A firm that builds exhibits for greenhouse visitor centres needs a tomato picking robot. It must show, slowly enough to follow, how a fruit is found, cut and laid in a tray. It is a friendly figure on wheels with a head, a torso and two arms: one picks, the other points. The firm sets it up for one greenhouse at a time. It lays a white line on the level concrete path, stands trays beside it, and fits the screen that it uses at all its sites. Its own technicians carry and repair the robot with ordinary tools. Visitors stay behind a rope, but staff work beside the robot, so cutting the power must never drop the arm.

The maker is a small special-machinery workshop. It machines, prints, welds, paints and wires in house, and buys castings, mouldings, gears, extrusions, plating and heat treatment from local suppliers.

| Need | Target or limit |
|---|---|
| Volume | 10 a year |
| Cost to make | at most €7,000 each |
| Base on the floor | within 800 × 600 mm (half a pallet) |
| Height | at most 1.1 m, so that visitors see the plants over it |
| Width with arms folded | at most 750 mm |
| Mass | at most 40 kg, for two people to lift |
| Fruit | 70 to 80 mm, 250 g, green stalk up to 5 mm |
| Where it hangs | 600 to 700 mm above the floor, 350 mm right of the line |
| Travel | at least 0.25 m/s |
| Running time | 4 hours on a charge |
| Power lost or stopped | arm and fruit stay up |
| Emergency stop | to ISO 13850 |
| Screen | 280 × 234 × 48 mm, 1.1 kg, VESA 75, 12 V |
| Surroundings | 10 to 35 °C, damp, dripping water |

# The design

**Reaching a fruit from a line on the floor**

The fruit hangs beside the path, so something has to turn toward it. If the base turns, it leaves its line at every plant. I let the base follow the line and give the torso a waist that turns 90° each way.

The screen settles the torso. At 280 × 234 mm it covers most of a back, so the torso is 300 mm wide, 310 mm high and 238 mm deep, with its corners cut off. On a deck 365 mm above the floor, this puts the shoulder axis at 639 mm, level with the fruit. The top of the head comes to 952 mm.

One camera in the head finds the fruit, and takes its range from two views as the base rolls. The upper arm is 165 mm, 143 mm of it beyond the shoulder's pitch axis, the forearm 210 mm, and the fruit sits 89 mm ahead of the wrist. With the torso turned right, the hardest fruit is the one with its middle at 700 mm. The forearm then rises about 47°, and the wrist must bend back as much to keep the hand level; it has 60°. At 600 mm it needs about 27°.

For the hand I weigh fingers against a cup. Fingers must close on a soft fruit without bruising it, and something must still cut the stalk. A cup comes from below, takes the weight and tips the fruit out. Shears stand 106 mm above its rim, which leaves room for an 80 mm fruit and some stalk. Their servo gives 1.8 N m at the blade after 2:1 gears: 1.8 / 0.035 = 51 N at the stalk, 35 mm from the pivot.

**What keeps the arm up**

The fruit alone asks 0.25 × 9.81 × 0.464 = 1.1 N m at the shoulder's lift axis. With the arm's own weight I estimate 3.9 N m. Industrial joint drives with brakes would eat the €7,000 before the base is built, so I use serial servos and worm gearmotors, and solve the holding joint by joint.

Shoulder pitch: a self-locking worm gearmotor of 4.4 N m drives the shaft through 20:40 gears. I count on 8 N m, about twice what the outstretched arm asks. The gears set the motor 45 mm off the axis, so the arm's eight leads can run through the shaft's 17 mm bore. Two 25 mm bearings, 40 mm over their outer faces, carry the arm. The left shoulder has the same drive, with far less to lift.

Lift: another worm would hold too, but that motor reaches 95 mm back from its shaft, and the lift axis stands only 63 mm out from the foot of the yoke that carries it. A large servo reaches 58 mm with its flange and fits, with 4.9 N m continuous against 3.9. A brake that is shut without power holds 2.5 × 40/16 = 6.25 N m through its own gears.

Elbow: a second large servo drives through 20:32 gears. The forearm with a fruit asks an estimated 1.7 N m. Two disc springs on a cork ring would press with 230 N and hold 1.8 N m, which leaves only 0.1 in hand, and cork wears. So four springs, nested in pairs, press the gear on a ring of brake lining with 460 N. At a radius of 20 mm and a friction of 0.4 that holds 3.7 N m, and still 2.3 at a friction of 0.25. A 26 mm bearing, good for about 490 N along its axis, takes the thrust, with only 30 N in hand. Disc springs scatter by more, so each set's force must be measured and shimmed to suit before release. The ring costs drive torque: of 7.1 N m, I count on 3.4 after it.

Forearm roll, wrist and neck each have a standard servo of 1 N m. The fruit asks 0.25 × 9.81 × 0.089 = 0.22 N m at the wrist. The cup's mini servo gives 0.3 N m against 0.14.

The waist's axis is upright, so it carries no weight in torque. A stepper with a 5:1 belt gives 3 N m. I choose a 120 mm crossed-roller turntable over two bearings on a post, because it takes tipping in 15 mm of height and leaves the middle open for six cables. A lug meets a rubber buffer at 97°, before the cables wind up.

**An oval base that two people can lift**

Two driven wheels, 368 mm apart, steer by their difference in speed, so no wheel needs a steering drive. Two casters carry the nose, one of them sprung so that both driven wheels keep their grip. A roller behind runs 15 mm above the floor and stops a backward tilt at about 5°. Each wheel gives 2 / 0.0625 = 32 N, 64 N together, where rolling takes about 10 N.

The mean draw is 42 W. A 12 V, 20 Ah lead-acid battery holds 240 Wh, and with 70 % of that usable it would last 4 hours when new, but only 3.2 once aged to 80 %. One of 26 Ah would add up to 3 kg. I choose lithium iron phosphate in the same case: 12.8 × 20 = 256 Wh, 90 % of it usable, last 5.5 hours. It costs more than lead and puts 3 kg less low down, which lifts the centre of mass by an estimated 16 mm; a level path can bear that. A 14.6 V, 4 A charger for this kind of battery goes with the robot.

Chassis plate and deck frame stand 250 mm apart on six posts, with the battery, fuse blocks, relays and converters between them. The deck is 690 × 510 mm.

**Making ten a year**

No mould pays at this number. Most flat and folded pieces are laser-cut: mainly aluminium where they carry, and ABS, acrylic or PET where the load is light or the piece is seen. Shafts, spacers and the shoulders' hubs and discs are turned. Yokes, elbow, wrist, neck and cup join bearings, bosses and cable ways in awkward directions, so they are printed in nylon powder, and the fits that matter are machined afterwards. Gears share module 1.5. Where torque crosses the shoulder's plastic hub and collar, steel sleeves carry it past them.

Motors, servos, brake, bearings, drivers, relays and converters are catalogue parts. Screws are stainless; the bearings are to be bought sealed and the boards varnished. A cowl on the deck keeps dripping water off the turntable and out of the drum.

**Wires, stop and service**

Leads end in plugs, so a servo changes without soldering. Those for forearm and hand hang in a loop from the shoulder to the elbow. Two latching stop buttons, wired in series, work a safety relay, which cuts the supplies of all drives with no controller in the way. Releasing them starts nothing; a separate reset brings the power back, and the robot then waits for a new command.

The base is built up from the chassis, then the waist drive and deck. The torso is built on the bench and screwed down through its open back. Head and arms follow, then the back panel with the screen. The drum's two halves go on last. For service, four screws free the back and ten free the drum, all with one hex key; the shoulders' shaft nuts take a hook spanner.

**Does it do what was asked?**

- Volume: no piece needs a production mould, but the workshop's hours for ten a year are still to be counted.
- Cost: not costed. Catalogue servos and worm drives, two like shoulders and mould-free pieces serve it, but parts and hours must be priced against the €7,000 before release.
- Base: met, 690 × 510 mm within 800 × 600. Height: met, 952 mm of 1,100.
- Folded width: met, about 650 mm of 750 with the torso straight, the elbow bent and the arm lifted 15°.
- Mass: 27 to 31 kg by estimate; to be weighed with all the changes in.
- Fruit: the cup suits 70 to 80 mm and its drive 250 g. Whether 51 N cuts a 5 mm green stalk is to be tested.
- Picking place: met at both heights, with about 13° of wrist in hand at the top.
- Tray: not met yet. The cup tips the fruit out, but in the motion programmed so far it does so ahead of the base and only about 140 mm right of the line, where a tray would stand in the base's way. The arm must swing farther out, clear of the deck's 255 mm. A soft landing isn't shown either. The firm must be asked how high its trays stand, and the drop worked out from that.
- Travel: met, 300° a second on a 125 mm wheel give 0.33 m/s, against 0.25.
- Running time: met on paper, 256 × 0.9 / 42 = 5.5 hours, and 256 × 0.9 × 0.8 / 42 = 4.4 hours with the battery aged to 80 %; to be tested, also with an aged battery. A draw 10 % higher would use up that margin, so the 42 W must be measured.
- Power lost: missed as yet. Shoulder, lift and elbow hold by the figures above. Wrist, roll and cup have only their servos' drag, so they need friction rings too, sized once that drag is known; the cup's servo may have to grow. All of it is to be tested with a fruit.
- Emergency stop: the circuit is laid out for it. The torso partly hides the button on the left from the picking side, so a second one stands behind the plinth, toward the deck's rear end; on the right side, a hand would have to reach for it under the arm and its blades. While the robot picks, the arm stands over the second button too, which is still to be solved. The yellow ground that belongs behind each red button isn't in the model yet, and the standard's assessment is still to be done.
- Screen: met; it fits the back on VESA 75.
- Surroundings: not shown. The arm's servos and brake stand open to drips and need seals or covers; then all is to be tested, damp and at 10 to 35 °C.

Some weak spots remain. The friction of the elbow's lining in damp air, and its wear on the aluminium gear, are to be tested. The friction rings of wrist, roll and cup, the cup's servo and the blades' guard with its funnel still have to be worked out; the model doesn't have them, and all of them hold up its release. The blades are bare, so the rope matters. Staff work inside it, and for them the blades aren't safe yet: they need a guard that lets in the stalk but no finger. The hand can't be trusted to hit so narrow a slot by itself, so a funnel must lead the stalk in; whether it catches each one is to be tested. Guard, friction rings and a larger cup servo also weigh on the lift: 100 g at the fruit take 0.1 × 9.81 × 0.464 = 0.46 N m of the 1 N m it has in hand, so its sum must be redone with them. The line sensor's shroud runs 8.5 mm above the floor and will catch on a higher sill. With the torso straight, the forearm hangs 241 mm from the middle and the deck reaches 255 mm, and farther under the arm when the torso turns. So the controller must keep the arm at least 50 mm above the deck, at every angle of the waist; that limit is still to be programmed. With the torso turned right to pick, though, the arm stands over the stop button behind the plinth. Its head is 26 mm high, so those 50 mm leave only 24 for a hand. A higher limit there, or a better place for the button, still has to be worked out, and holds up the release too.

design.py (build123d, millimetres) builds the pieces and their assembly, and ends with product, the parts list, where each made piece names the folder of its shop programs. Its other words: bodies: what moves as one, the first standing still; joins: how the copies of a body hold; joints: a tree, each at 0 in the pose drawn; couples: gears, screws, belts and cables; rolls: how it runs on the floor; cables: drawn only; order: each copy with the way it comes from, and how far; show: about six seconds of the product at work; along: threaded on before the wire is fixed; yearly: how many are made in a year; spec: the ratings, loads, sizes and flows of such a product; drives: what moves each axis; tools: tool points with their payload. Part 1 of 5:

FILE: design.py
"""Tomato picking robot: a line-following oval base, a faceted torso on a waist, a picking arm with cup and shears, a wand arm and a camera head."""

import math
from collections import namedtuple
from contextlib import contextmanager

from build123d import *


# ---------------------------------------------------------------- pose, degrees
WAIST_POSE, NECK_POSE = -24, -18
SHOULDER_POSE, LIFT_POSE, ELBOW_POSE, ROLL_POSE, WRIST_POSE, CUP_POSE = -4, 15, 122, 14, -17, 8
LEFT_POSE = -36

# ---------------------------------------------------------------- fits and threads
PRESS, PLASTIC_PRESS, SLIP, PRINT_PLAY = 0.01, 0.08, 0.03, 0.3
LEAD_IN = 0.5
PITCH = {2: 0.4, 2.5: 0.45, 3: 0.5, 4: 0.7, 5: 0.8, 6: 1.0}
CLEAR = {2: 2.4, 2.5: 2.9, 3: 3.4, 4: 4.5, 5: 5.5, 6: 6.6}
PILOT = {2.2: 1.7, 2.9: 2.2, 3.5: 2.7}  # for tapping screws in plastic
CLINCH_HOLE, WASHER_T, M3_WASHER_T, M6_WASHER_T, LARGE_WASHER_T = 5.4, 0.8, 0.5, 1.6, 1
Key = namedtuple("Key", "size sunk proud")  # DIN 6885: its depth in the shaft and in the hub
KEY, MOTOR_KEY, SMALL_KEY = Key(4, 2.5, 1.8), Key(3, 1.8, 1.4), Key(2, 1.2, 1)
Bearing = namedtuple("Bearing", "bore outside width inner")
B6000, B6001 = Bearing(10, 26, 8, 15.1), Bearing(12, 28, 8, 17.1)
B6805, B686, B688, F688_FLANGE = Bearing(25, 37, 7, 28.8), Bearing(6, 13, 5, 8.2), Bearing(8, 16, 5, 10.6), (18, 1)
DiscSpring = namedtuple("DiscSpring", "bore outside t free fitted")  # DIN 2093, series C
MODULE, BACKLASH = 1.5, 0.1

# ---------------------------------------------------------------- drum and deck
END_R, SIDE_R, END_ANGLE, FLAT = 205, 405, 65, 50  # the drum's oval: end arcs, short flats, side arcs
DRUM_T, DRUM_Z, DRUM_SCREW_SPAN = 2, 92, 23
DRUM_SEAM, SEAM_ANGLE = 0.6, 60  # the two halves meet on the end arcs, between each pair of screws
DECK_Z, DECK_T, DECK_LIP = 365, 6, 10
DECK_UNDER = DECK_Z - DECK_T
DRUM_H = DECK_UNDER - DRUM_Z - 1
DRUM_LUG, DRUM_LUG_ANGLE = (24, 16), 19  # a single screw holds the top edge of each side
DRUM_FITTINGS = {"reset": (185, 16.2), "socket": (135, 8.2), "fuse": (100, 16.2)}  # height and hole, on the left rear flat
PLINTH_L, PLINTH_W, PLINTH_H, SKIN_T = 290, 230, 62, 1.5
PLINTH_SCREWS = [(130, 0), (-130, 0), (0, 100), (0, -100)]
DECK_SCREWS, DECK_NOTCH = [(-250, 30), (153, 65)], (40, 9)
COWL_D, COWL_FLANGE, COWL_WALL, COWL_H = 128, 136, 2, 35  # it keeps the plinth's water off the turntable and out of the drum
MAIN_SWITCH_AT = (-170, 98)
STOPS, STOP_HOLE, STOP_BACKING = [(80, 195), (-222, 0)], 22.3, (36, 56)  # on the open deck, beside and behind the plinth, away from the blades and inside the wand's sweep, but the picking arm passes over the rear one; rings of the frame back the deck there

# ---------------------------------------------------------------- chassis
CHASSIS_Z, PLATE_T, FRAME_T, BRACKET_T, STRAP_T = 100, 4, 5, 3, 2
CHASSIS_TOP, FRAME_UNDER = CHASSIS_Z + PLATE_T, DECK_UNDER - FRAME_T
BAR, POST_H, POST_THREAD = 20, FRAME_UNDER - CHASSIS_TOP, 15
POSTS = [(x, s * y) for x, y in ((-205, 120), (12, 210), (205, 120)) for s in (-1, 1)]
POST_SLOT = [(10, 3), (8.2, 3), (8.2, 5.5), (6.7, 5.5), (4.2, 3)]  # half of one T-slot of the 20 x 20 profile
DRUM_BLOCK, DRUM_BLOCK_HOLES = (26, 40, 12), [(-19, -12), (-19, 12)]
FRAME_WINDOW = [(25, 75), (192, 75), (192, 130), (140, 185), (25, 208)]
FRAME_END_WINDOW = [(215, -110), (285, -75), (303, 0), (285, 75), (215, 110)]
FRAME_MIDDLE_WINDOW, FRAME_RIB = ((150, 200), (-45, 45)), 16
CHASSIS_GROMMETS = {"right": (-205, -80), "left": (-205, 80), "line": (52, -25), "sonar": (278, -15)}
CHASSIS_WINDOWS = [((-68, -22), (-65, 65)), ((-290, -235), (45, 100)), ((-290, -235), (-100, -45)), ((-55, -10), (-215, -160))]  # air comes in here
BATTERY, BATTERY_X = (77, 181, 167), -45
BATTERY_POLES, POLE, BOOT_WALL = [(24, -75), (24, 75)], (8, 12, 8), 2
TRAY_L, TRAY_W, STRAP_W, STRAP_FOOT, STRAP_SCREW_Y = 103, 250, 34, 28, 110
STRAP_X, FOAM_T, FOAM_SQUEEZED = BATTERY_X - 14, 6, 4  # the strap keeps 17 from the poles
STRAP_SCREWS = [(x, s * STRAP_SCREW_Y) for x in (-9, 9) for s in (-1, 1)]
SENSOR_X, SENSOR_HAT, SENSOR_W, SENSOR_FOOT = 22, (170, 71), 44, 24
SENSOR_SCREWS = [(x, s * (SENSOR_HAT[0] / 2 + 16)) for x in (-12, 12) for s in (-1, 1)]
SHROUD_HALF, SHROUD_FLOOR, SHROUD_WALL, SHROUD_SEAT, SHROUD_SCREWS = 80, 8.5, 1.5, 7, [(x, y) for x in (-12, 12) for y in (-74, 74)]
SONAR_X, SONAR_SPAN = 308, 30
CASTORS, CASTOR_D, CASTOR_TRAIL, CASTOR_SPAN = [(250, -105), (250, 105)], 75, 28, 48
TAIL_X, TAIL_D, TAIL_H = -280, 63, 85  # the anti-tip roller runs 15 above the floor, and meets it after 5 degrees of tilt

# ---------------------------------------------------------------- wheel drives
WHEEL_X, WHEEL_D, WHEEL_W, WHEEL_Y, RIM_D = -125, 125, 28, 170, 110  # WHEEL_Y: the wheel's inner face
AXLE_Z = WHEEL_D / 2
HUB_WASHER = (38, 3)
WHEEL_HUB_D, WHEEL_FLANGE, WHEEL_PCD, WHEEL_THREAD = 24, (60, 4), 42, 14  # a keyed metal hub, screwed into the wheel from inside
WHEEL_HUB_L = WHEEL_W + 0.2  # it stands proud of the wheel, so that the end screw clamps only metal
BLOCK_L, BLOCK_BELOW, BLOCK_SPAN, BLOCK_SCREW_IN = 40, 20.5, 26, 7
BLOCK_OUT, BLOCK_IN, AXLE_END, MOTOR_FACE = 166, 126, 112, 92  # faces, from the robot's middle
BLOCK_T, BEARING_SUNK = BLOCK_OUT - BLOCK_IN, 3.5
BEARING_IN, BEARING_OUT = BLOCK_IN + BEARING_SUNK, BLOCK_OUT - BEARING_SUNK
CIRCLIP_T, CIRCLIP_W, CIRCLIP_EYE, CIRCLIP_GROOVE = 1.2, 2.9, (4.8, 2), (29.4, 1.3)  # DIN 472, for a bore of 28
SPACER_L, COUPLING, COUPLING_SCREWS, COUPLING_KEY_L, SHAFT_FLAT = 5.5, (25, 25), (6, 19), 10, 0.8
COUPLING_AT = BEARING_IN - SPACER_L - COUPLING[1]
WHEEL_KEY_L, WHEEL_KEY_AT = 22, WHEEL_Y + WHEEL_W / 2 - AXLE_END
MOTOR_D, MOTOR_L, MOTOR_PCD, MOTOR_PILOT, MOTOR_SHAFT = 42, 84, 35, 22, 10
MOTOR_BRACKET_W, MOTOR_FOOT, MOTOR_FOOT_SCREWS = 50, 32, [(-14, 22), (14, 22)]

# ---------------------------------------------------------------- waist
WAIST_X = -12
RING_BORE, RING_SPLIT, RING_OD, RING_H, RING_PCD_IN, RING_PCD_OUT, RING_SEAT = 55, 85, 120, 15, 65, 105, 9.5
COLUMN_D, COLUMN_BORE, COLUMN_SEAT, COLUMN_THREAD = 80, 48, 20, 14
PULLEY_TEETH, DRIVER_TEETH, BELT_PITCH, BELT_W, BELT_BACK = 80, 16, 5, 9, 1.7  # HTD 5M
PULLEY_OD, DRIVER_OD = (round(n * BELT_PITCH / math.pi - 1.14, 1) for n in (PULLEY_TEETH, DRIVER_TEETH))
BELT_CENTRES, PULLEY_Z, PULLEY_W, WAIST_RING = 119, 333, 11, (92, 8)
STEPPER, STEPPER_HOLES, STEPPER_PILOT, STEPPER_SHAFT = (57, 56), 47.14, 38.1, 6.35  # NEMA 23
STEPPER_FLANGE, STEPPER_HOLE, STEPPER_RELIEF = 5, 5.2, 10  # NEMA 23: plain holes in a flange, and the case cut back behind them
STEPPER_HAT, STEPPER_W, STEPPER_FOOT = (84, 33), 64, 24
STEPPER_SCREWS = [(x, s * (STEPPER_HAT[0] / 2 + 18)) for x in (-20, 20) for s in (-1, 1)]
STEPPER_X, STEPPER_Z = WAIST_X + BELT_CENTRES, FRAME_UNDER - STEPPER_HAT[1]
WAIST_READER_SCREWS, WAIST_READER_T = [(WAIST_X - 72, 0), (WAIST_X - 82, 0)], 8
BUFFER, BUFFER_AT, LUG_ANGLE = (15, 8), (68, 135), 32  # the pulley's lug meets a buffer at 97 degrees, before the harness winds up

# ---------------------------------------------------------------- torso: a box with its eight corners cut off
TORSO_Z, TORSO_D, TORSO_W, TORSO_H = 435, 238, 300, 310
TOP_CUT, LOW_CUT = (83, 111, 150), (74, 68, 100)  # how far each corner's cut reaches along x, y and z
TORSO_X, TORSO_Y, TORSO_TOP = TORSO_D / 2, TORSO_W / 2, TORSO_Z + TORSO_H
FLOOR_TOP, ROOF_UNDER, SEAM = TORSO_Z + PLATE_T, TORSO_TOP - SKIN_T - PLATE_T, 0.4
WALL_Y = TORSO_Y - SKIN_T
TAB_W, TAB_SCREW_X = 16, TORSO_X - 11
TAB_HALF, TAB_SCREW_Y = {"top": 36, "low": 76}, {"top": 24, "low": 62}
DOOR_BAR, DOOR_BAR_SCREW_Y, DOOR_SCREW_Y = (64, 16, 12), 24, 12  # the back is the service door, screwed to a bar on floor and roof
SIDE_FLANGE, SIDE_SCREW_Y = 20, WALL_Y - 17
SIDE_HALF, SIDE_SCREW_X = {"top": 33, "low": 42}, {"top": 22, "low": 30}
SPEAKER, SPEAKER_Z, SPEAKER_HOLES = (110, 180, 24), 618, (80, 150)
MONITOR, MONITOR_Z, VESA = (280, 234, 48), 593, 75
GROMMET_HOLE, GROMMET_BORE, MONITOR_LEAD_Z = 25, 14, 500  # a plug passes the hole, and the split grommet follows it

# ---------------------------------------------------------------- shoulders; places along the axis count from the torso's middle
SHOULDER_Z = 639
DISC_D, DISC_T, DISC_EDGE, DISC_PCD, DISC_SEAT = 168, 28, 5, 146, 23
DISC_FACE = TORSO_Y + DISC_T
SPIGOT_D, SPIGOT_END, DISC_POCKET, POCKET_PCD = 60, 138, (25, 21), 90
STAY_PCD, STAY_ANGLE, STAY_L = 124, 10, 35
STAY_D, STAY_SPIGOT, STAY_IN_DISC = 12, 6, 3  # the stays' spigots locate the motor plate on the disc
HUB_D, HUB_T, COLLAR_D, COLLAR_T, COLLAR_FLANGE = 112, 18, 74, 20, (104, 5)
HUB_AT = DISC_FACE + 1
COLLAR_AT, YOKE_AT = HUB_AT + HUB_T, HUB_AT + HUB_T + COLLAR_T
FLANGE_D, FLANGE_T, HUB_PCD, HUB_BORE, COLLAR_BORE, SHAFT_BORE = 58, 8, 46, 28, 23, 17  # the servos' plugs pass the shaft's bore
SLEEVE_D, SLEEVE_HEAD, SLEEVE_SEAT = 7, (10, 1.5), 1.5  # four steel sleeves take the yoke's screws and its torque past the plastics
SLEEVE_CRUSH = 0.15  # drawn so far off their seats: the screws pull them home and squeeze yoke, collar and hub; the five lengths are machined to 0.02 each way
GEAR_TEETH, PINION_TEETH, GEAR_W, GEAR_AT, NUT_AT, SHAFT_END = 40, 20, 12, 124, 108, 106
SHOULDER_CENTRES = MODULE * (GEAR_TEETH + PINION_TEETH) / 2
GEAR_HUB, GEAR_KEY_L, PINION_AT, PINION_HUB, PINION_KEY = (36, 6), 10, 112, (22, 11), (124, 20)  # PINION_KEY: middle and length
MOTOR_PLATE_AT = WALL_Y - BRACKET_T - STAY_L - BRACKET_T
WORM_SCREWS = [(x, y) for x in (-14, 14) for y in (10, -30)]  # about the gearmotor's shaft
WORM_PILOT, MAGNET_RING, READER_SCREWS = (14, 2.5), (48, 4), [(-7, 32), (7, 32)]

# ---------------------------------------------------------------- servos: the origin is the horn's face, the case lies toward -x
Servo = namedtuple("Servo", "length width case flange flange_t reach nose tabs span gap hole horn horn_t pcd thread")
LARGE = Servo(65, 30, 48, 34, 3, 55, 15, 81, 74, 16, 4, 28, 4, 20, 3)
STANDARD = Servo(40.7, 19.7, 37, 27, 2.5, 44, 10.2, 54.5, 49, 10, 3.4, 22, 4, 16, 3)
MINI = Servo(30, 12, 30, 20, 2, 35, 6, 43, 38, 0, 2.4, 16, 3, 12, 2)
HORN_PILOT = (8, 1.5)  # the recess in the middle of a horn
HORN_SPIGOT = (HORN_PILOT[0] - SLIP, 0.2 - HORN_PILOT[1], 0)

# ---------------------------------------------------------------- right arm
ARM_T = 4
YOKE_BASE, IDLER_FOOT, IDLER_WALL = 8, (10.4, 2), 5
LIFT_UP, LIFT_OUT, ARM_HALF = 22, 288, 32  # the lift axis, and the side plates' inner faces
CHEEK_T, CHEEK_OUT, LEAD_EYE = 6, ARM_HALF - 2, (25, 30)  # LEAD_EYE: the strap that the hanging leads pass under
BRAKE_D, BRAKE_L, BRAKE_GAP, ARMATURE_T, BRAKE_HUB, BRAKE_PCD = 44, 17, 0.2, 2.8, (22, 7), 32  # a permanent-magnet brake of 2.5 N m, shut without power
LIFT_TEETH, BRAKE_TEETH, LIFT_GEAR_W = 40, 16, 6  # through these it holds 6.25 N m at the lift, where the outstretched arm with a fruit asks 3.9
BRAKE_CENTRES, BRAKE_ANGLE = MODULE * (LIFT_TEETH + BRAKE_TEETH) / 2, 26  # it lies under the servo, so far inward of plumb
BRAKE_FACE, BRAKE_PILOT, BRAKE_PINION_AT, BRAKE_GUARD = CHEEK_OUT - CHEEK_T, 1.5, 1 - ARM_HALF, (30, 35)  # along the lift axis; the guard's bore and outside
BRAKE_HUB_AT, BRAKE_KEY_L, BRAKE_THREAD = BRAKE_FACE - BRAKE_L - BRAKE_GAP - ARMATURE_T - BRAKE_HUB[1], 10, 9
LIFT_RING, LIFT_TOOTHED, LIFT_LUG = 40, (-220.5, -103.5), -45  # the sector's ring round the horn, and the angles at which its teeth and its lug end
LIFT_SECTOR_SCREWS, LIFT_SECTOR_DOWEL = [polar(22, -108), polar(22, -60)], polar(22, -84)
UPPER_ARM, ARM_HEAD, ARM_EDGES, ARM_PLATE_L, ARM_SCREWS = 165, 42, (-12, 19), 136, (72, 122)
WINDOW, WINDOW_TAB, WINDOW_OUT = (34, 62), (40, 56), 11
CARRIER_T, CARRIER_END, ELBOW_BOSS = 5, 54, (31, -8, 22)
GUARD_R, GUARD_GAP = 34, 1.5  # the wedges that keep fingers out of the elbow's gears
ELBOW_TEETH, ELBOW_PINION_TEETH, ELBOW_GEAR_W, ELBOW_PAD = 32, 20, 10, (38, 6)
ELBOW_TIP_RELIEF = 1.5  # over this width the gear's tips are turned down to the pitch circle, so that they pass the servo's horn as the lining beds in and wears
ELBOW_SCREW_SPAN, ELBOW_SCREW_THREAD, ELBOW_DOWEL, ELBOW_DOWEL_SPAN = (16, 23), 9, (4, 30), 26  # four bolts through the block clamp it to the gear, and two dowels take the torque
FRICTION_RING = (36, 44, 2)  # 460 N on brake lining at a radius of 20 hold 3.7 N m: the forearm with its fruit asks 1.7, and stays up without power
ELBOW_SPRING = DiscSpring(10.2, 20, 0.5, 1.15, 0.775)
STEADY_BORE, STEADY_GAP, STEADY_DOWEL, STEADY_SEAT = 8, 2, (3, 8), 5  # a bronze steady carries the pinion's far end and sets the gears' centres
STEADY_OUTLINE, STEADY_POST = [(5, 31), (30, 57), (30, 69), (19, 69), (8, 52)], ((19, 30), (53, 69))  # from the elbow's axis
STEADY_SCREWS, STEADY_DOWELS = [[(s * x, y - UPPER_ARM) for s in (-1, 1)] for x, y in ((24, 58), (25, 65))]
ELBOW_SERVO_AT = UPPER_ARM - MODULE * (ELBOW_TEETH + ELBOW_PINION_TEETH) / 2
ELBOW_HORN = CARRIER_T - (LARGE.reach - LARGE.flange - LARGE.flange_t)
ELBOW_BLOCK, ELBOW_HALF, ELBOW_UNDER = (-18, 26), 18, -14
ROLL_IN = ELBOW_HORN - ELBOW_GEAR_W - ELBOW_PAD[1] - ELBOW_HALF
STEADY_AT = ELBOW_HORN - ELBOW_GEAR_W - STEADY_GAP
LINING_AT = ELBOW_HORN
ROLL_HORN, ROLL_KEY, ROLL_PLAY = -28, (48, 20), 0.02  # ROLL_KEY: middle and length
FOREARM, RAIL, RAIL_W, RAIL_HALF = 210, (36, 152), 36, 13
HUB_RAIL_SCREWS, WRIST_RAIL_SCREWS = ([(x, y) for x in row for y in (-11, 11)] for row in ((44, 64), (138,)))
FORE_HUB_END, TIE_AT, WRIST_BLOCK_AT, WRIST_HALF = 72, 82, 128, 14

# ---------------------------------------------------------------- hand: x forward from the wrist axis, y up
HAND_HALF = 28
HAND_OUTLINE = [(-15, -12), (-15, 42), (-9, 65), (58, 65), (58, 48), (46, 48), (33, 28), (33, -4), (49, -26), (49, -49), (0, -49)]  # a lifted fruit clears its front edge
HAND_SCREWS, HAND_LEAD_HOLE = [(-1, 57), (50, 57)], 12
WRIST_DISC = (26, 2)  # it spreads the load of the horn's screws over the clear plate
SHEAR_SERVO, SHEAR_PINION_TEETH, SECTOR_TEETH, SHEAR_GEAR_W = (15, 74), 18, 36, 8  # the servo lies across the hand, behind the fruit
SHEAR_CENTRES, SHEAR_OFFSET = MODULE * (SHEAR_PINION_TEETH + SECTOR_TEETH) / 2, STANDARD.length / 2 - STANDARD.nose
SHEAR_MESH, SHEAR_BACKLASH = 180 - math.degrees(math.asin(SHEAR_OFFSET / SHEAR_CENTRES)), 0.25  # the pinion's direction from the pivot; the cut loads one flank only
SHEAR_PINION_AT, SECTOR_TURN, SECTOR_HALF = polar(SHEAR_CENTRES, SHEAR_MESH), -20, 42
PIVOT_X = SHEAR_SERVO[0] - SHEAR_PINION_AT[0]
BLADE_T, BLADE_BEVEL, BLADE_PEG, PEG_HOLE = 1.5, 30, (-14, 0), 4.1
PIVOT_D, PIVOT_L, PIVOT_THREAD, PIVOT_HEAD, FIXED_PIVOT_HOLE = 6, 12, (5, 9.5), (10, 4.5), 5.1  # an ISO 7379 shoulder screw, clamped to the fixed blade
PIVOT_SHIM, SHEAR_SPRINGS = (6, 12, 0.5), 4  # a DIN 988 shim; the springs, in series, keep 0.6 of travel in hand, and the stack under them is faced and ground to 0.1
SHEAR_SPRING = DiscSpring(6.2, 12.5, 0.35, 0.8, (PIVOT_L - BLADE_T - SHEAR_GEAR_W - PIVOT_SHIM[2]) / SHEAR_SPRINGS)  # 145 N hold the blades flat against 1.15 N m of tilt
SHEAR_SPRING_DRAWN = SHEAR_SPRING.fitted + 0.1  # they are drawn part pressed, and reach 0.2 into shim and head
COVER_WALL, COVER_GAP, COVER_EARS = 1.6, 1.5, [(-53, -7), (-26, -24)]  # about the pivot
COVER_PEG_AT, COVER_BOSS, COVER_PEG = (-12, 23), (9, 7), (4, 11)  # the upright peg on the cover's left corner
BLADE_EDGE = [(10, -1), (48, -1)]
BLADE_OUTLINE = [*BLADE_EDGE, (47, 2), (26, 7), (0, 8), (-19, 5), (-19, -5), (-4, -8), (5, -7)]
FIXED_OUTLINE = [*BLADE_OUTLINE[:4], (16, 9), (12, 17), (4, 17), (-7, 4), (-6, -20), (3, -20), (5, -7)]
BLADE_SCREWS = [(4, -14.5), (4, 14.5)]  # about the pivot
BLADE_Y, FIXED_BLADE, SHEAR_OPEN = SHEAR_SERVO[1] - BLADE_T, -20, 45
CUP_AXIS, CUP_OUT, CUP_R, CUP_WALL, CUP_DEPTH, CUP_RIM, CUP_STUB = (33, -37), 56, 35, 2.5, 29, 3, 6
CUP_FLOOR, PAD_D, PAD_T, FILM_T, FILM_LEAD = CUP_RIM - 19, 26, 8, 0.5, CUP_OUT - 6  # a flat fruit on the rim still dents the foam
CUP_SEAM = (0.8, 0.5)  # width and depth of the line down its front
CUP_HORN = -HAND_HALF + MINI.reach - MINI.flange

# ---------------------------------------------------------------- left arm
LEFT_OUT, LEFT_HALF, LEFT_HEAD, LEFT_W, LEFT_L, WAND_DOWN = 254, 24, 62, 44, 180, 138
LEFT_YOKE_SCREWS, WAND_SCREWS = [(x, y) for x in (-13, 13) for y in (-7, 7)], [(-12, 26 - WAND_DOWN), (12, 26 - WAND_DOWN)]
WAND_D, WAND_WALL, WAND_TUBE, WAND_ROD, WAND_NOSE = 26, 2, (-32, 150), (16, -32, 225), (40, 150, 202)
NOSE_ROUND, ROD_POINT = 8, 5

# ---------------------------------------------------------------- neck and head
NECK_X, NECK_D, NECK_H = -10, 80, 36
NECK_PCD, NECK_SEAT = 66, 8
HEAD_Z = TORSO_TOP + NECK_H + 1
NECK_HORN = ROOF_UNDER + STANDARD.reach - STANDARD.flange - STANDARD.flange_t
NECK_WAY, NECK_BUSH = (29, 280, 14), 17  # radius, angle and bore of the head cables' way, and the bush that lines it
HEAD_DISC_D, HEAD_D, HEAD_WALL, HEAD_H, HEAD_RIM = 188, 180, 2.5, 71, (190, 8)
HEAD_SCREW_PCD, HEAD_LUG, SHELF_Z, LAMP_SPAN = 156, 4, 58, 80
DOME_R, DOME_BAND, DOME_WALL, DOME_LIP, DOME_RINGS = 93, 20, 3, 8, (36, 36, 30, 30, 24, 18, 12, 6)
DOME_SCREWS, DOME_RIBS, DOME_RIB_W = (-60, 60, 180), 6, 3
LENS_Z, LENS_D, LENS_OUT, CAMERA_PAD, CAMERA_SPAN = 33, 32, 135, 82, 30
DISPLAY, DISPLAY_Z, DISPLAY_FLAT = (52, 32), 38, 83

# ---------------------------------------------------------------- electrics
Unit = namedtuple("Unit", "size at turn")  # a cased unit with two ears
EAR, EAR_T, POWER_LEAD = 7, 2, 6  # POWER_LEAD: one core of 10 mm2
BASE_UNITS = {
    "Main fuse": Unit((56, 26, 26), (-35, 150), 0), "Battery protector": Unit((80, 48, 40), (75, 160), 0), "Motor relay": Unit((32, 32, 36), (162, 160), 0),
    "Fuse block": Unit((90, 40, 32), (135, 105), 0), "Motor fuse block": Unit((90, 40, 32), (135, 55), 0),
    "Relay": Unit((30, 30, 30), (50, 65), 90), "Safety relay": Unit((82, 23, 75), (135, 10), 0),
    "Wheel driver": Unit((80, 56, 26), (-190, 0), 90), "Stepper driver": Unit((96, 56, 33), (135, -50), 0),
    "Servo converter": Unit((60, 60, 30), (250, 38), 0), "Logic converter": Unit((46, 32, 18), (245, -55), 0)}
TORSO_UNITS = {"Computer": Unit((90, 62, 28), (0, 84), 0), "Shoulder driver": Unit((70, 50, 26), (70, 0), 90)}
BOARD_T, STANDOFF = 1.6, 10
Board = namedtuple("Board", "length width holes at")
MOTION_BOARD = Board(110, 76, [(x, y) for x in (-50, 50) for y in (-33, 33)], (115, -140))
SERVO_BOARD = Board(110, 72, [(x, y) for x in (-50, 50) for y in (-31, 31)], (0, -83))
LINE_BOARD = Board(130, 34, [(x, y) for x in (-60, 60) for y in (-12, 12)], (SENSOR_X, 0))
MOTION_SOCKETS = {"wheels": (-35, 28), "stepper": (-18, 28), "line": (6, 28), "waist reader": (26, 28), "run": (38, 28), "supply": (47, 0),
                  "right encoder": (-33, -28), "left encoder": (-15, -28), "sonar": (8, -28), "link": (32, -28)}
SERVO_SOCKETS = {"lift": (-37, -26), "elbow": (-22, -26), "roll": (-7, -26), "wrist": (4.5, -26), "shears": (16, -26), "cup": (27.5, -26), "neck": (39, -26),
                 "arm rail": (-47, -8), "servo rail": (48, -10), "display": (-50, 18), "brake": (-50, 5),
                 "link": (-37, 27), "shoulders": (-21, 27), "right reader": (-5, 27), "left reader": (8, 27), "force": (20, 27), "lamp": (32, 27)}
TERMINALS = {"Fuse block": {"charger": -39, "feed": -33, "minus": -24, "minus link": -15, "relay": -5, "logic": 6, "monitor": 16, "safety": 26, "protector": 36},
             "Motor fuse block": {"wheels": -36, "shoulders": -24, "motor minus": -10, "stepper": 6, "servos": 20, "motor feed": 36}}
LINE_SOCKET, LINE_SENSORS = (-25, 11), [(22 * k, -9) for k in range(-2, 3)]


# ================================================================ features
ALONG_X, ALONG_Y = Plane.YZ, Plane.ZX  # places on them read (y, z) and (z, x)
CUT, ORIGIN = Mode.SUBTRACT, [(0, 0)]


def polar(r, degrees):
    return r * math.cos(math.radians(degrees)), r * math.sin(math.radians(degrees))


def circle_of(pcd, count, first=0, about=(0, 0)):
    return moved([polar(pcd / 2, first + 360 * k / count) for k in range(count)], about)


def square_of(w, h=None):
    return [(x * w / 2, y * (h or w) / 2) for x in (-1, 1) for y in (-1, 1)]


def moved(spots, by, turn=0):
    c, s = polar(1, turn)
    return [(by[0] + x * c - y * s, by[1] + x * s + y * c) for x, y in spots]


def mirrored(half):
    """A whole outline from its right half."""
    return [*half, *[(-x, y) for x, y in reversed(half)]]


def block(x, y, z, mode=Mode.ADD):
    with Locations((sum(x) / 2, sum(y) / 2, sum(z) / 2)):
        Box(abs(x[1] - x[0]), abs(y[1] - y[0]), abs(z[1] - z[0]), mode=mode)


def rod(d, z, spots=ORIGIN, on=Plane.XY, mode=Mode.ADD):
    with Locations(*[on.location * Pos(x, y, sum(z) / 2) for x, y in spots]):
        Cylinder(d / 2, abs(z[1] - z[0]), mode=mode)


def bore(d, z, spots=ORIGIN, on=Plane.XY):
    rod(d, z, spots, on, CUT)


def seat(d, mouth, floor, on=Plane.XY, spot=(0, 0)):
    """A bearing's seat with its lead-in."""
    way = math.copysign(1, floor - mouth)
    bore(d, (mouth, floor), [spot], on)
    with Locations(on.location * Pos(*spot, mouth + way * LEAD_IN / 2) * Rot(90 - 90 * way, 0, 0)):
        Cone(d / 2 + LEAD_IN, d / 2, LEAD_IN, mode=CUT)


def tapped(d, mouth, floor, spots=ORIGIN, on=Plane.XY):
    """A blind thread, and under it the tap drill's run-out and point."""
    way, core = math.copysign(1, floor - mouth), d - PITCH[d]
    end, point = floor + way * 3 * PITCH[d], 0.3 * core
    bore(d, (mouth, floor), spots, on)
    bore(core, (floor, end), spots, on)
    with Locations(*[on.location * Pos(x, y, end + way * point / 2) * Rot(90 - 90 * way, 0, 0) for x, y in spots]):
        Cone(core / 2, 0, point, mode=CUT)


def sunk(d, face, spots, under=False):
    """Through holes for ISO 10642 heads."""
    with Locations(*[Pos(x, y, face) * Rot(180 * under, 0, 0) for x, y in spots]):
        CounterSinkHole(CLEAR[d] / 2, 1.12 * d, counter_sink_angle=90)


def outline(points, r=0, on=Plane.XY):
    with BuildSketch(on) as sketch:
        with BuildLine():
            Polyline(*points, close=True)
        make_face()
        if r:
            fillet(sketch.vertices(), r)
    return sketch.sketch


def prism(points, z, r=0, on=Plane.XY, mode=Mode.ADD):
    extrude(outline(points, r, on.offset(min(z))), abs(z[1] - z[0]), dir=on.z_dir, mode=mode)


def rectangle(x, y):
    return [(x[0], y[0]), (x[1], y[0]), (x[1], y[1]), (x[0], y[1])]


def shifted(steps, by):
    return [(d, z0 - by, z1 - by) for d, z0, z1 in steps]


def spacer(bearing, span):
    """A tube between two bearings' inner rings, so that what clamps them doesn't load their balls; span is over both."""
    length = span - 2 * bearing.width
    return [(bearing.inner - 0.2, 0, length)], [(bearing.bore + 0.1, 0, length)]


def contour(steps, inside=False, edge=LEAD_IN):
    """The (diameter, z) line through steps of (diameter, from, to), with its standing edges chamfered."""
    way, points = 1 if inside else -1, []
    for k, (d, z0, z1) in enumerate(steps):
        before, after = (way * (steps[j][0] - d) if 0 <= j < len(steps) else 99 for j in (k - 1, k + 1))
        points += [(d + way * 2 * edge, z0), (d, z0 + edge)] if before > 3 * edge else [(d, z0)]
        points += [(d, z1 - edge), (d + way * 2 * edge, z1)] if after > 3 * edge else [(d, z1)]
    return [p for k, p in enumerate(points) if k == 0 or p != points[k - 1]]


def turned(outer, inner=(), edge=LEAD_IN):
    """Revolves a stepped outside round a stepped bore."""
    hole = contour(inner, True, edge) if inner else [(0, outer[0][1]), (0, outer[-1][2])]
    revolve(outline([(d / 2, z) for d, z in contour(outer, False, edge) + hole[::-1]], on=Plane.XZ), Axis.Z)


def gear(teeth, z=0, backlash=BACKLASH):
    """The face of an involute spur gear of 20 degrees, with a tooth on +x."""
    pitch = MODULE * teeth / 2
    base, tip, root = pitch * math.cos(math.radians(20)), pitch + MODULE, pitch - 1.25 * MODULE
    involute = lambda r: math.tan(a := math.acos(min(base / r, 1))) - a
    half = lambda r: math.degrees((math.pi * MODULE / 2 - backlash) / (2 * pitch) + involute(pitch) - involute(r))
    start = max(base, root)
    radii = [start + (tip - start) * (k / 5) ** 1.5 for k in range(6)]
    with BuildLine() as tooth:
        for side in (-1, 1):
            Spline(*[polar(r, side * half(r)) for r in radii])
            if root < start:
                Line(polar(root, side * half(start)), polar(start, side * half(start)))
        ThreePointArc(polar(tip, -half(tip)), polar(tip, 0), polar(tip, half(tip)))
        ThreePointArc(polar(root, half(start)), polar(root, 180 / teeth), polar(root, 360 / teeth - half(start)))
    return toothed(tooth, teeth, z)


def toothed(tooth, teeth, z):
    """The face inside a round pattern of one tooth's line."""
    return Face(Wire([Pos(0, 0, z) * Rot(0, 0, 360 * k / teeth) * edge for k in range(teeth) for edge in tooth.edges()]))


def cut_teeth(teeth, z, backlash=BACKLASH):
    gaps = Face(Wire.make_circle(MODULE * (teeth / 2 + 2), Plane.XY.offset(z[0])), [gear(teeth, z[0], backlash).outer_wire()])
    extrude(gaps, z[1] - z[0], dir=(0, 0, 1), mode=CUT)


def pulley(od, teeth, z=0):
    """The face of an HTD 5M pulley: round grooves 3.2 wide and 2.2 deep."""
    r = od / 2
    half = math.degrees(1.6 / r)
    with BuildLine() as tooth:
        ThreePointArc(polar(r, -half), polar(r - 2.2, 0), polar(r, half))
        ThreePointArc(polar(r, half), polar(r, 180 / teeth), polar(r, 360 / teeth - half))
    return toothed(tooth, teeth, z)


def keyway(d, middle, length, key=KEY):
    with BuildSketch(Plane.YZ.offset(d / 2 - key.sunk)) as slot:
        with Locations((0, middle)):
            SlotOverall(length, key.size, rotation=90)
    extrude(slot.sketch, key.size, mode=CUT)


def hub_keyway(d, z, key=KEY):
    block((0, d / 2 + key.proud), (-key.size / 2, key.size / 2), z, CUT)


def fold(a, b, angle, t):
    """The edge a-b of a sheet, the axis of a bend there, and the outer face of its leg."""
    edge = Plane((*a, 0), x_dir=Vector(*b) - Vector(*a), z_dir=(0, 0, -1)).location
    hinge = edge * Pos(0, 0, -2 * t)
    return edge, hinge, Plane(hinge * Rot(-angle, 0, 0) * Pos(0, 0, 2 * t))


def flange(a, b, angle, t, leg, holes=()):
    """Folds a leg up from the edge a-b of a sheet that lies left of it on z = 0. The inside radius is t; leg and holes are (along, out)."""
    along, (edge, hinge, face) = Vector(*b) - Vector(*a), fold(a, b, angle, t)
    strip = outline(rectangle((-t, 0), (0, along.length)), on=Plane(edge * ALONG_Y.location))
    revolve(strip, Axis(hinge.position, -along), angle)
    prism(leg, (-t, 0), on=face)
    for x, y, d in holes:
        bore(d, (-t, 0), [(x, y)], face)


def hat(inside, height, foot, t, width):
    """A top hat, its crown on z = 0 to t and its feet under z = height."""
    y = inside / 2
    with BuildSketch(Plane.YZ) as section:
        with BuildLine():
            Polyline(*mirrored([(y + t, 0), (y + t, height - t), (y + t + foot, height - t), (y + t + foot, height), (y, height), (y, t)]), close=True)
        make_face()
        for r, corners in ((2 * t, [(y + t, 0), (y, height)]), (t, [(y, t), (y + t, height - t)])):
            fillet([v for v in section.vertices() if any(math.dist((abs(v.X), v.Y), c) < 0.01 for c in corners)], r)
    extrude(section.sketch, width / 2, both=True)


def oval_corner(grow=0):
    """The two ends of the flat in the drum's front left quarter."""
    c, s = polar(1, END_ANGLE)
    x, y = SIDE_R * c, END_R * s + FLAT * c
    return (x + FLAT * s + grow * c, END_R * s + grow * s), (x + grow * c, y + grow * s)


def oval(grow=0):
    a, b = oval_corner(grow)
    with BuildSketch() as sketch:
        with BuildLine():
            for s in (1, -1):
                RadiusArc((s * a[0], -s * a[1]), (s * a[0], s * a[1]), -END_R - grow)
                Line((s * a[0], s * a[1]), (s * b[0], s * b[1]))
                RadiusArc((s * b[0], s * b[1]), (-s * b[0], s * b[1]), -SIDE_R - grow)
                Line((-s * b[0], s * b[1]), (-s * a[0], s * a[1]))
        make_face()
    return sketch.sketch


def drum_flats():
    """A plane on the rear and on the front flat of the drum's right half, at floor level: x along it, y up, z outward."""
    (a, b), (c, s) = oval_corner(), polar(1, END_ANGLE)
    return [Plane((i * (a[0] + b[0]) / 2, -(a[1] + b[1]) / 2, 0), x_dir=(s, i * c, 0), z_dir=(i * c, -s, 0)) for i in (-1, 1)]


def servo_screws(s):
    return [(s.nose - s.length / 2 + x * s.span / 2, y) for x in (-1, 1) for y in sorted({-s.gap / 2, s.gap / 2})]


def servo_window(s):
    return rectangle((s.nose - s.length - PRINT_PLAY, s.nose + PRINT_PLAY), (-s.width / 2 - PRINT_PLAY, s.width / 2 + PRINT_PLAY))


def horn_screws(s):
    return circle_of(s.pcd, 2, 90) if s is MINI else circle_of(s.pcd, 4, 45)


def flange_faces(s):
    """The underside and the top of a servo's mounting flange, from the horn's face."""
    return s.flange - s.reach, s.flange + s.flange_t - s.reach


def ears(unit):
    return moved([(s * (unit.size[0] / 2 + EAR), 0) for s in (-1, 1)], unit.at, unit.turn)


def sides(spots):
    """The places of one wheel drive's screws, on both sides of the robot."""
    return [(WHEEL_X + x, s * y) for x, y in spots for s in (-1, 1)]


# ================================================================ base
BLOCK_SCREWS = [(s * BLOCK_SPAN / 2, y) for s in (-1, 1) for y in (BLOCK_OUT - BLOCK_SCREW_IN, BLOCK_IN + BLOCK_SCREW_IN)]
FOOT_SCREWS = [(x, MOTOR_FACE + BRACKET_T - y) for x, y in MOTOR_FOOT_SCREWS]
CASTOR_SCREWS = [p for castor in [*CASTORS, (TAIL_X, 0)] for p in moved(square_of(CASTOR_SPAN), castor)]
BUFFERS = moved([polar(BUFFER_AT[0], s * BUFFER_AT[1]) for s in (-1, 1)], (WAIST_X, 0))
SONAR_SCREWS = [(SONAR_X, s * SONAR_SPAN / 2) for s in (-1, 1)]
END_X, DRUM_IN = oval_corner()[0][0] - polar(END_R, END_ANGLE)[0], END_R - DRUM_T  # the front arc's centre and inner radius
SEAMS = [Rot(0, 0, turn) * Pos(END_X, 0) * Rot(0, 0, SEAM_ANGLE) * Pos(DRUM_IN, 0) for turn in (0, 180)]  # x outward
TOP_BLOCKS = [seam * Pos(0, 0, FRAME_UNDER - DRUM_BLOCK[2]) for seam in SEAMS]
LOW_BLOCKS = [seam * Pos(0, 0, CHASSIS_TOP + DRUM_BLOCK[2]) * Rot(180, 0, 0) for seam in SEAMS]
DRUM_SCREW_ANGLE = math.degrees(DRUM_SCREW_SPAN / 2 / END_R)
DRUM_SCREWS = [Pos(-DRUM_IN, 0, DRUM_BLOCK[2] / 2) * Rot(0, 0, s * DRUM_SCREW_ANGLE) * Pos(DRUM_IN, 0) * Rot(0, 90, 0) for s in (-1, 1)]  # on a block
SIDE_IN = SIDE_R - DRUM_T
SIDE_Y = polar(SIDE_R, END_ANGLE)[1] - oval_corner()[1][1]  # the right side arc's centre
LUGS = [Rot(0, 0, turn) * Pos(0, SIDE_Y, FRAME_UNDER - DRUM_BLOCK[2]) * Rot(0, 0, DRUM_LUG_ANGLE - 90) * Pos(SIDE_IN, 0) for turn in (0, 180)]  # x outward
LUG_SCREW, LUG_HOLE = Pos(0, 0, DRUM_BLOCK[2] / 2) * Rot(0, 90, 0), (DRUM_BLOCK_HOLES[0][0], 0)
SHELL_SCREWS = [place * screw for place in TOP_BLOCKS + LOW_BLOCKS for screw in DRUM_SCREWS] + [lug * LUG_SCREW for lug in LUGS]
DRUM_BLOCK_SCREWS = [tuple((seam * Pos(*spot)).position)[:2] for seam in SEAMS for spot in DRUM_BLOCK_HOLES]
LUG_SCREWS = [tuple((lug * Pos(*LUG_HOLE)).position)[:2] for lug in LUGS]


def make_chassis_plate():
    with BuildPart() as part:
        extrude(oval(-DRUM_T - 1), PLATE_T, dir=(0, 0, 1))
        through = (0, PLATE_T)
        for s in (-1, 1):  # wheel arches
            prism(rectangle((WHEEL_X - 58, WHEEL_X + 58), (s * (WHEEL_Y - 2), s * 280)), through, 4, mode=CUT)
        for window in CHASSIS_WINDOWS:
            prism(rectangle(*window), through, 15, mode=CUT)
        bore(GROMMET_HOLE, through, CHASSIS_GROMMETS.values())
        bore(CLEAR[5], through, POSTS + sides(BLOCK_SCREWS) + CASTOR_SCREWS)
        bore(CLEAR[4], through, sides(FOOT_SCREWS) + DRUM_BLOCK_SCREWS)
        bore(CLEAR[3], through, SONAR_SCREWS)
        bore(4, through, moved(STRAP_SCREWS, (STRAP_X, 0)) + moved(SENSOR_SCREWS, (SENSOR_X, 0)) + [p for u in BASE_UNITS.values() for p in ears(u)])
        bore(3, through, moved(MOTION_BOARD.holes, MOTION_BOARD.at))
    return part.part


def make_deck_frame():
    with BuildPart() as part:
        extrude(oval(-DRUM_T - 1), FRAME_T, dir=(0, 0, 1))
        through = (0, FRAME_T)
        for i in (-1, 1):
            prism([(i * x, y) for x, y in FRAME_END_WINDOW], through, 12, mode=CUT)
            prism([(i * x, y) for x, y in rectangle(*FRAME_MIDDLE_WINDOW)], through, 12, mode=CUT)
            for j in (-1, 1):
                prism([(i * x, j * y) for x, y in FRAME_WINDOW], through, 12, mode=CUT)
        block((-310, -210), (DECK_SCREWS[0][1] - FRAME_RIB / 2, DECK_SCREWS[0][1] + FRAME_RIB / 2), through)
        rod(STOP_BACKING[1], through, STOPS)
        bore(STOP_BACKING[0], through, STOPS)
        bore(RING_SPLIT + 3, through, [(WAIST_X, 0)])
        bore(5, through, circle_of(RING_PCD_OUT, 8, 22.5, (WAIST_X, 0)))
        bore(4, through, PLINTH_SCREWS + BUFFERS + moved(STEPPER_SCREWS, (STEPPER_X, 0)))
        bore(3, through, WAIST_READER_SCREWS + DECK_SCREWS)
        sunk(5, FRAME_T, POSTS)
        sunk(4, FRAME_T, DRUM_BLOCK_SCREWS + LUG_SCREWS)
    return part.part


POST_SECTION = [p for turn in (0, 90, 180, 270) for p in moved([*[(x, -y) for x, y in POST_SLOT], *POST_SLOT[::-1], (BAR / 2, BAR / 2)], (0, 0), turn)]


def make_post():
    with BuildPart() as part:
        prism(POST_SECTION, (0, POST_H))
        bore(5 - PITCH[5], (0, POST_H))
        bore(5, (0, POST_THREAD))
        bore(5, (POST_H - POST_THREAD, POST_H))
    return part.part


def make_drum_block():
    depth, width, t = DRUM_BLOCK
    with BuildPart() as part:
        block((-depth, 1), (-width / 2, width / 2), (0, t))
        rod(2 * DRUM_IN, (0, t), [(-DRUM_IN, 0)], mode=Mode.INTERSECT)
        tapped(4, t, t - 7.5, DRUM_BLOCK_HOLES)
        for screw in DRUM_SCREWS:
            tapped(4, 0, -10, on=Plane(screw))
    return part.part


def make_drum_lug():
    (depth, width), t = DRUM_LUG, DRUM_BLOCK[2]
    with BuildPart() as part:
        block((-depth, 1), (-width / 2, width / 2), (0, t))
        rod(2 * SIDE_IN, (0, t), [(-SIDE_IN, 0)], mode=Mode.INTERSECT)
        tapped(4, t, t - 7.5, [LUG_HOLE])
        tapped(4, 0, -10, on=Plane(LUG_SCREW))
    return part.part


def drum_half():
    """From the rear right seam along the right side and round the nose; turned about, it is the left half."""
    gap, far = math.degrees(DRUM_SEAM / 2 / END_R), 2 * END_R
    front, rear = moved([polar(far, SEAM_ANGLE - gap)], (END_X, 0)), moved([polar(far, 180 + SEAM_ANGLE + gap)], (-END_X, 0))
    extrude(oval(), DRUM_H, dir=(0, 0, 1))
    extrude(oval(-DRUM_T), DRUM_H, dir=(0, 0, 1), mode=CUT)
    prism([*front, (END_X, 0), (-END_X, 0), *rear, (far, -far)], (0, DRUM_H), mode=Mode.INTERSECT)
    for screw in SHELL_SCREWS:
        bore(CLEAR[4], (-1, DRUM_T + 1), on=Plane(Pos(0, 0, -DRUM_Z) * screw))


def make_right_drum():
    with BuildPart() as part:
        drum_half()
    return part.part


def make_left_drum():
    with BuildPart() as part:
        drum_half()
        for height, d in DRUM_FITTINGS.values():
            bore(d, (-DRUM_T, 0), [(0, height)], drum_flats()[1])
    return part.part


def make_deck():
    (a, b), (width, depth) = oval_corner(DECK_LIP), DECK_NOTCH
    with BuildPart() as part:
        extrude(oval(DECK_LIP), DECK_T, dir=(0, 0, 1))
        prism(moved(rectangle((-depth, depth), (-width / 2, width / 2)), ((a[0] + b[0]) / 2, (a[1] + b[1]) / 2), END_ANGLE), (0, DECK_T), 2, mode=CUT)
        bore(COWL_D + PRINT_PLAY, (0, DECK_T), [(WAIST_X, 0)])
        bore(CLEAR[5], (0, DECK_T), PLINTH_SCREWS)
        bore(CLEAR[4], (0, DECK_T), DECK_SCREWS)
        bore(16.2, (0, DECK_T), [MAIN_SWITCH_AT])
        bore(STOP_HOLE, (0, DECK_T), STOPS)
    return part.part


def make_waist_cowl():
    """It is bonded all round to the deck, roofs the turntable, and ends in a collar high under the torso's floor."""
    roof, collar = RING_H - DECK_T + 2, COLUMN_D + 2
    with BuildPart() as part:
        turned([(COWL_D, -4, 0), (COWL_FLANGE, 0, 3), (COWL_D, 3, roof + COWL_WALL), (collar + 2 * COWL_WALL, roof + COWL_WALL, COWL_H)],
               [(COWL_D - 2 * COWL_WALL, -4, roof), (collar, roof, COWL_H)], 0.3)
    return part.part


def make_plinth():
    x, y, relief = PLINTH_L / 2 - 2 * SKIN_T, PLINTH_W / 2 - 2 * SKIN_T, 0.8
    with BuildPart() as part:
        block((-x, x), (-y, y), (0, SKIN_T))
        for turn, (along, out) in zip((0, 90, 180, 270), ((x, y), (y, x)) * 2):
            length, wall, ear = 2 * (along - relief), PLINTH_H - 2 * SKIN_T, relief + SKIN_T - 0.2
            a, b = moved([(-along + relief, -out), (along - relief, -out)], (0, 0), turn)
            flange(a, b, 90, SKIN_T, [(0, 0), (length, 0), (length + ear, 4), (length + ear, wall), (-ear, wall), (-ear, 4)])
        bore(COWL_FLANGE + 2, (0, SKIN_T), [(WAIST_X, 0)])
        bore(CLEAR[4], (0, SKIN_T), PLINTH_SCREWS)
    return part.part

def make_battery_tray():
    with BuildPart() as part:
        with BuildSketch():
            RectangleRounded(TRAY_L, TRAY_W, 8)
            RectangleRounded(BATTERY[0] + 1, BATTERY[1] + 1, 2, mode=CUT)
        extrude(amount=PLATE_T)
        bore(CLEAR[4], (0, PLATE_T), moved(STRAP_SCREWS, (STRAP_X - BATTERY_X, 0)))
    return part.part


def make_battery_strap():
    height = BATTERY[2] + FOAM_SQUEEZED - PLATE_T + STRAP_T
    with BuildPart() as part:
        hat(BATTERY[1] + 4, height, STRAP_FOOT, STRAP_T, STRAP_W)
        bore(CLEAR[4], (height - STRAP_T, height), STRAP_SCREWS)
    return part.part


def make_sensor_bracket():
    height = SENSOR_HAT[1]
    with BuildPart() as part:
        hat(*SENSOR_HAT, SENSOR_FOOT, BRACKET_T, SENSOR_W)
        bore(CLEAR[4], (height - BRACKET_T, height), SENSOR_SCREWS)
        bore(3, (0, BRACKET_T), moved(LINE_BOARD.holes, (0, 0), 90))
        bore(4, (0, BRACKET_T), SHROUD_SCREWS)
    return part.part


def make_sensor_shroud():
    """A skid round the line board: it takes knocks, and shades the floor that the sensors see. z = 0 is the bracket's underside."""
    low, w, x, y = SHROUD_FLOOR - CHASSIS_Z + SENSOR_HAT[1], SHROUD_WALL, LINE_BOARD.width / 2 + 2, LINE_BOARD.length / 2 + 2
    lead_x, lead_y = CHASSIS_GROMMETS["line"][0] - SENSOR_X, LINE_SOCKET[0]
    with BuildPart() as part:
        prism([(0, -32), (0, 44), (-3, 44), (low, 23), (low, -22), (-8, -32)], (-SHROUD_HALF, SHROUD_HALF), 1, ALONG_Y)
        prism([(-w, -29), (-w, 41), (low + w, 22), (low + w, -21), (-8, -29)], (-y, y), on=ALONG_Y, mode=CUT)
        block((-x, x), (-y, y), (-w, 0), CUT)
        block((0, lead_x + 3), (lead_y - 3, lead_y + 3), (-w, 0), CUT)
        for sensor in moved([(u, -v) for u, v in LINE_SENSORS], (0, 0), 90):
            prism(moved(rectangle((-5, 5), (-7, 7)), sensor), (low, low + w), 1, mode=CUT)
        bore(CLEAR[4], (low, 0), SHROUD_SCREWS)
        bore(8, (low, -SHROUD_SEAT), SHROUD_SCREWS)
    return part.part


def make_stepper_bracket():
    height = STEPPER_HAT[1]
    with BuildPart() as part:
        hat(*STEPPER_HAT, STEPPER_FOOT, BRACKET_T, STEPPER_W)
        bore(STEPPER_PILOT + 0.3, (0, BRACKET_T))
        bore(CLEAR[5], (0, BRACKET_T), square_of(STEPPER_HOLES))
        with BuildSketch(Plane.XY.offset(height)):  # slots that tension the belt
            with Locations(*STEPPER_SCREWS):
                SlotCenterToCenter(4, CLEAR[4])
        extrude(amount=-BRACKET_T, mode=CUT)
    return part.part


def make_motor_bracket():
    w, top, leg = MOTOR_BRACKET_W / 2, CHASSIS_Z - AXLE_Z - 2 * BRACKET_T, MOTOR_FOOT - 2 * BRACKET_T
    with BuildPart() as part:
        with BuildSketch():
            Circle(w)
            Polygon((-w, 0), (w, 0), (w, top), (-w, top), align=None)
        extrude(amount=BRACKET_T)
        flange((w, top), (-w, top), 90, BRACKET_T, rectangle((0, 2 * w), (0, leg)), [(w + x, y - 2 * BRACKET_T, CLINCH_HOLE) for x, y in MOTOR_FOOT_SCREWS])
        bore(MOTOR_PILOT + 0.3, (0, BRACKET_T))
        bore(CLEAR[4], (0, BRACKET_T), circle_of(MOTOR_PCD, 4, 45))
    return part.part


GROOVES = (-BEARING_SUNK, BEARING_SUNK - BLOCK_T - CIRCLIP_GROOVE[1])


def make_bearing_block():
    """One bore for both bearings of an axle, with a circlip's groove outside each."""
    top, (groove_d, groove_w) = CHASSIS_Z - AXLE_Z, CIRCLIP_GROOVE
    with BuildPart() as part:
        block((-BLOCK_L / 2, BLOCK_L / 2), (-BLOCK_BELOW, top), (-BLOCK_T, 0))
        for mouth in (0, -BLOCK_T):
            seat(B6001.outside - PRESS, mouth, -BLOCK_T / 2)
        for z in GROOVES:
            bore(groove_d, (z, z + groove_w))
        tapped(5, top, top - 14, [(y - BLOCK_OUT, x) for x, y in BLOCK_SCREWS], ALONG_Y)
    return part.part


# Only the outer bearing's seat is pressed; the inner bearing slides on, and is bonded
AXLE = shifted([(B6001.bore - SLIP, AXLE_END, BEARING_OUT - B6001.width), (B6001.bore + PRESS, BEARING_OUT - B6001.width, BEARING_OUT), (16, BEARING_OUT, WHEEL_Y),
                (B6001.bore - SLIP, WHEEL_Y, WHEEL_Y + WHEEL_W - 0.5)], AXLE_END)
AXLE_THREAD, AXLE_KEY_AT = 12, COUPLING_AT + COUPLING_SCREWS[1] - AXLE_END
AXLE_SPACER, WHEEL_SPACER = ([(16, 0, SPACER_L)], [(B6001.bore + 0.2, 0, SPACER_L)]), spacer(B6001, BEARING_OUT - BEARING_IN)
WHEEL = [(RIM_D, 0, WHEEL_W)], [(WHEEL_FLANGE[0] + PRINT_PLAY, 0, WHEEL_FLANGE[1]), (WHEEL_HUB_D, WHEEL_FLANGE[1], WHEEL_W)]
WHEEL_HUB = [(WHEEL_FLANGE[0], 0, WHEEL_FLANGE[1]), (WHEEL_HUB_D - SLIP, WHEEL_FLANGE[1], WHEEL_HUB_L)], [(B6001.bore, 0, WHEEL_HUB_L)]
WHEEL_SCREWS = circle_of(WHEEL_PCD, 4, 45)
WASHER = [(HUB_WASHER[0], 0, HUB_WASHER[1])], [(CLEAR[5], 0, HUB_WASHER[1])]


def make_axle():
    with BuildPart() as part:
        turned(AXLE)
        tapped(5, AXLE[-1][2], AXLE[-1][2] - AXLE_THREAD)
        keyway(B6001.bore, WHEEL_KEY_AT, WHEEL_KEY_L)
        keyway(B6001.bore, AXLE_KEY_AT, COUPLING_KEY_L)
    return part.part


def make_axle_spacer():
    with BuildPart() as part:
        turned(*AXLE_SPACER, edge=0.2)
    return part.part


def make_wheel_spacer():
    with BuildPart() as part:
        turned(*WHEEL_SPACER, edge=0.2)
    return part.part


def make_wheel():
    with BuildPart() as part:
        turned(*WHEEL)
        tapped(4, WHEEL_FLANGE[1], WHEEL_FLANGE[1] + WHEEL_THREAD, WHEEL_SCREWS)
    return part.part


def make_wheel_hub():
    with BuildPart() as part:
        turned(*WHEEL_HUB, edge=0.3)
        hub_keyway(B6001.bore, (0, WHEEL_HUB_L))
        sunk(4, 0, WHEEL_SCREWS, under=True)
    return part.part


def make_hub_washer():
    with BuildPart() as part:
        turned(*WASHER)
    return part.part


# ================================================================ waist
COLUMN_H = TORSO_Z - DECK_UNDER - RING_H
COLUMN = [(RING_BORE - SLIP, -3, 0), (COLUMN_D, 0, COLUMN_H), (RING_BORE - 0.3, COLUMN_H, COLUMN_H + 3)], [(COLUMN_BORE, -3, COLUMN_H + 3)]
PULLEY_H, PULLEY_SEAT = DECK_UNDER - PULLEY_Z, 6
COLUMN_SCREWS, FLOOR_SCREWS = circle_of(RING_PCD_IN, 4), circle_of(RING_PCD_IN, 4, 45)  # the pulley's screws lie under the floor's


def make_waist_column():
    with BuildPart() as part:
        turned(*COLUMN)
        bore(CLEAR[5], (0, COLUMN_H), COLUMN_SCREWS)
        bore(9, (COLUMN_SEAT, COLUMN_H), COLUMN_SCREWS)
        tapped(5, COLUMN_H, COLUMN_H - COLUMN_THREAD, FLOOR_SCREWS)
    return part.part


def make_waist_pulley():
    with BuildPart() as part:
        extrude(pulley(PULLEY_OD, PULLEY_TEETH), PULLEY_W, dir=(0, 0, 1))
        turned([(COLUMN_D, 0, PULLEY_H), (RING_BORE - PRINT_PLAY, PULLEY_H, PULLEY_H + 3)])
        prism([polar(*p) for p in rectangle((56, BUFFER_AT[0] + 7), (-LUG_ANGLE, LUG_ANGLE))], (PULLEY_W, PULLEY_W + 7), 2)
        bore(PULLEY_OD - 14, (0, PULLEY_SEAT))
        bore(COLUMN_BORE, (0, PULLEY_H + 3))
        bore(CLEAR[5], (0, PULLEY_H), FLOOR_SCREWS)
    return part.part


# ================================================================ torso
def torso_plan(cut, grow=0):
    """The torso's top or bottom facet."""
    x, y = TORSO_X + grow, TORSO_Y + grow
    return mirrored([(x - cut[0], -y), (x, cut[1] - y), (x, y - cut[1]), (x - cut[0], y)])


def frame_screws(end):
    """The screws of the two side walls, of the chest's tab and of the door's bar."""
    return square_of(2 * SIDE_SCREW_X[end], 2 * SIDE_SCREW_Y), *[[(x * TAB_SCREW_X, s * y) for s in (-1, 1)] for x, y in ((1, TAB_SCREW_Y[end]), (-1, DOOR_BAR_SCREW_Y))]


NECK_SCREWS = circle_of(NECK_PCD, 4, 45)
NECK_HOLE = polar(*NECK_WAY[:2])
DOOR_SCREWS = [(s * DOOR_SCREW_Y, z) for s in (-1, 1) for z in (FLOOR_TOP + DOOR_BAR[2] / 2, ROOF_UNDER - DOOR_BAR[2] / 2)]


def make_torso_floor():
    with BuildPart() as part:
        through = (0, PLATE_T)
        prism([(x, max(min(y, WALL_Y), -WALL_Y)) for x, y in torso_plan(LOW_CUT)], through, 2)
        bore(RING_BORE, through)
        bore(CLEAR[5], through, FLOOR_SCREWS)
        prism(rectangle((-92, -48), (-40, 40)), through, 10, mode=CUT)  # air comes in here
        bore(4, through, [p for u in TORSO_UNITS.values() for p in ears(u)])
        bore(3, through, moved(SERVO_BOARD.holes, SERVO_BOARD.at))
        sunk(4, 0, sum(frame_screws("low"), []), under=True)
    return part.part
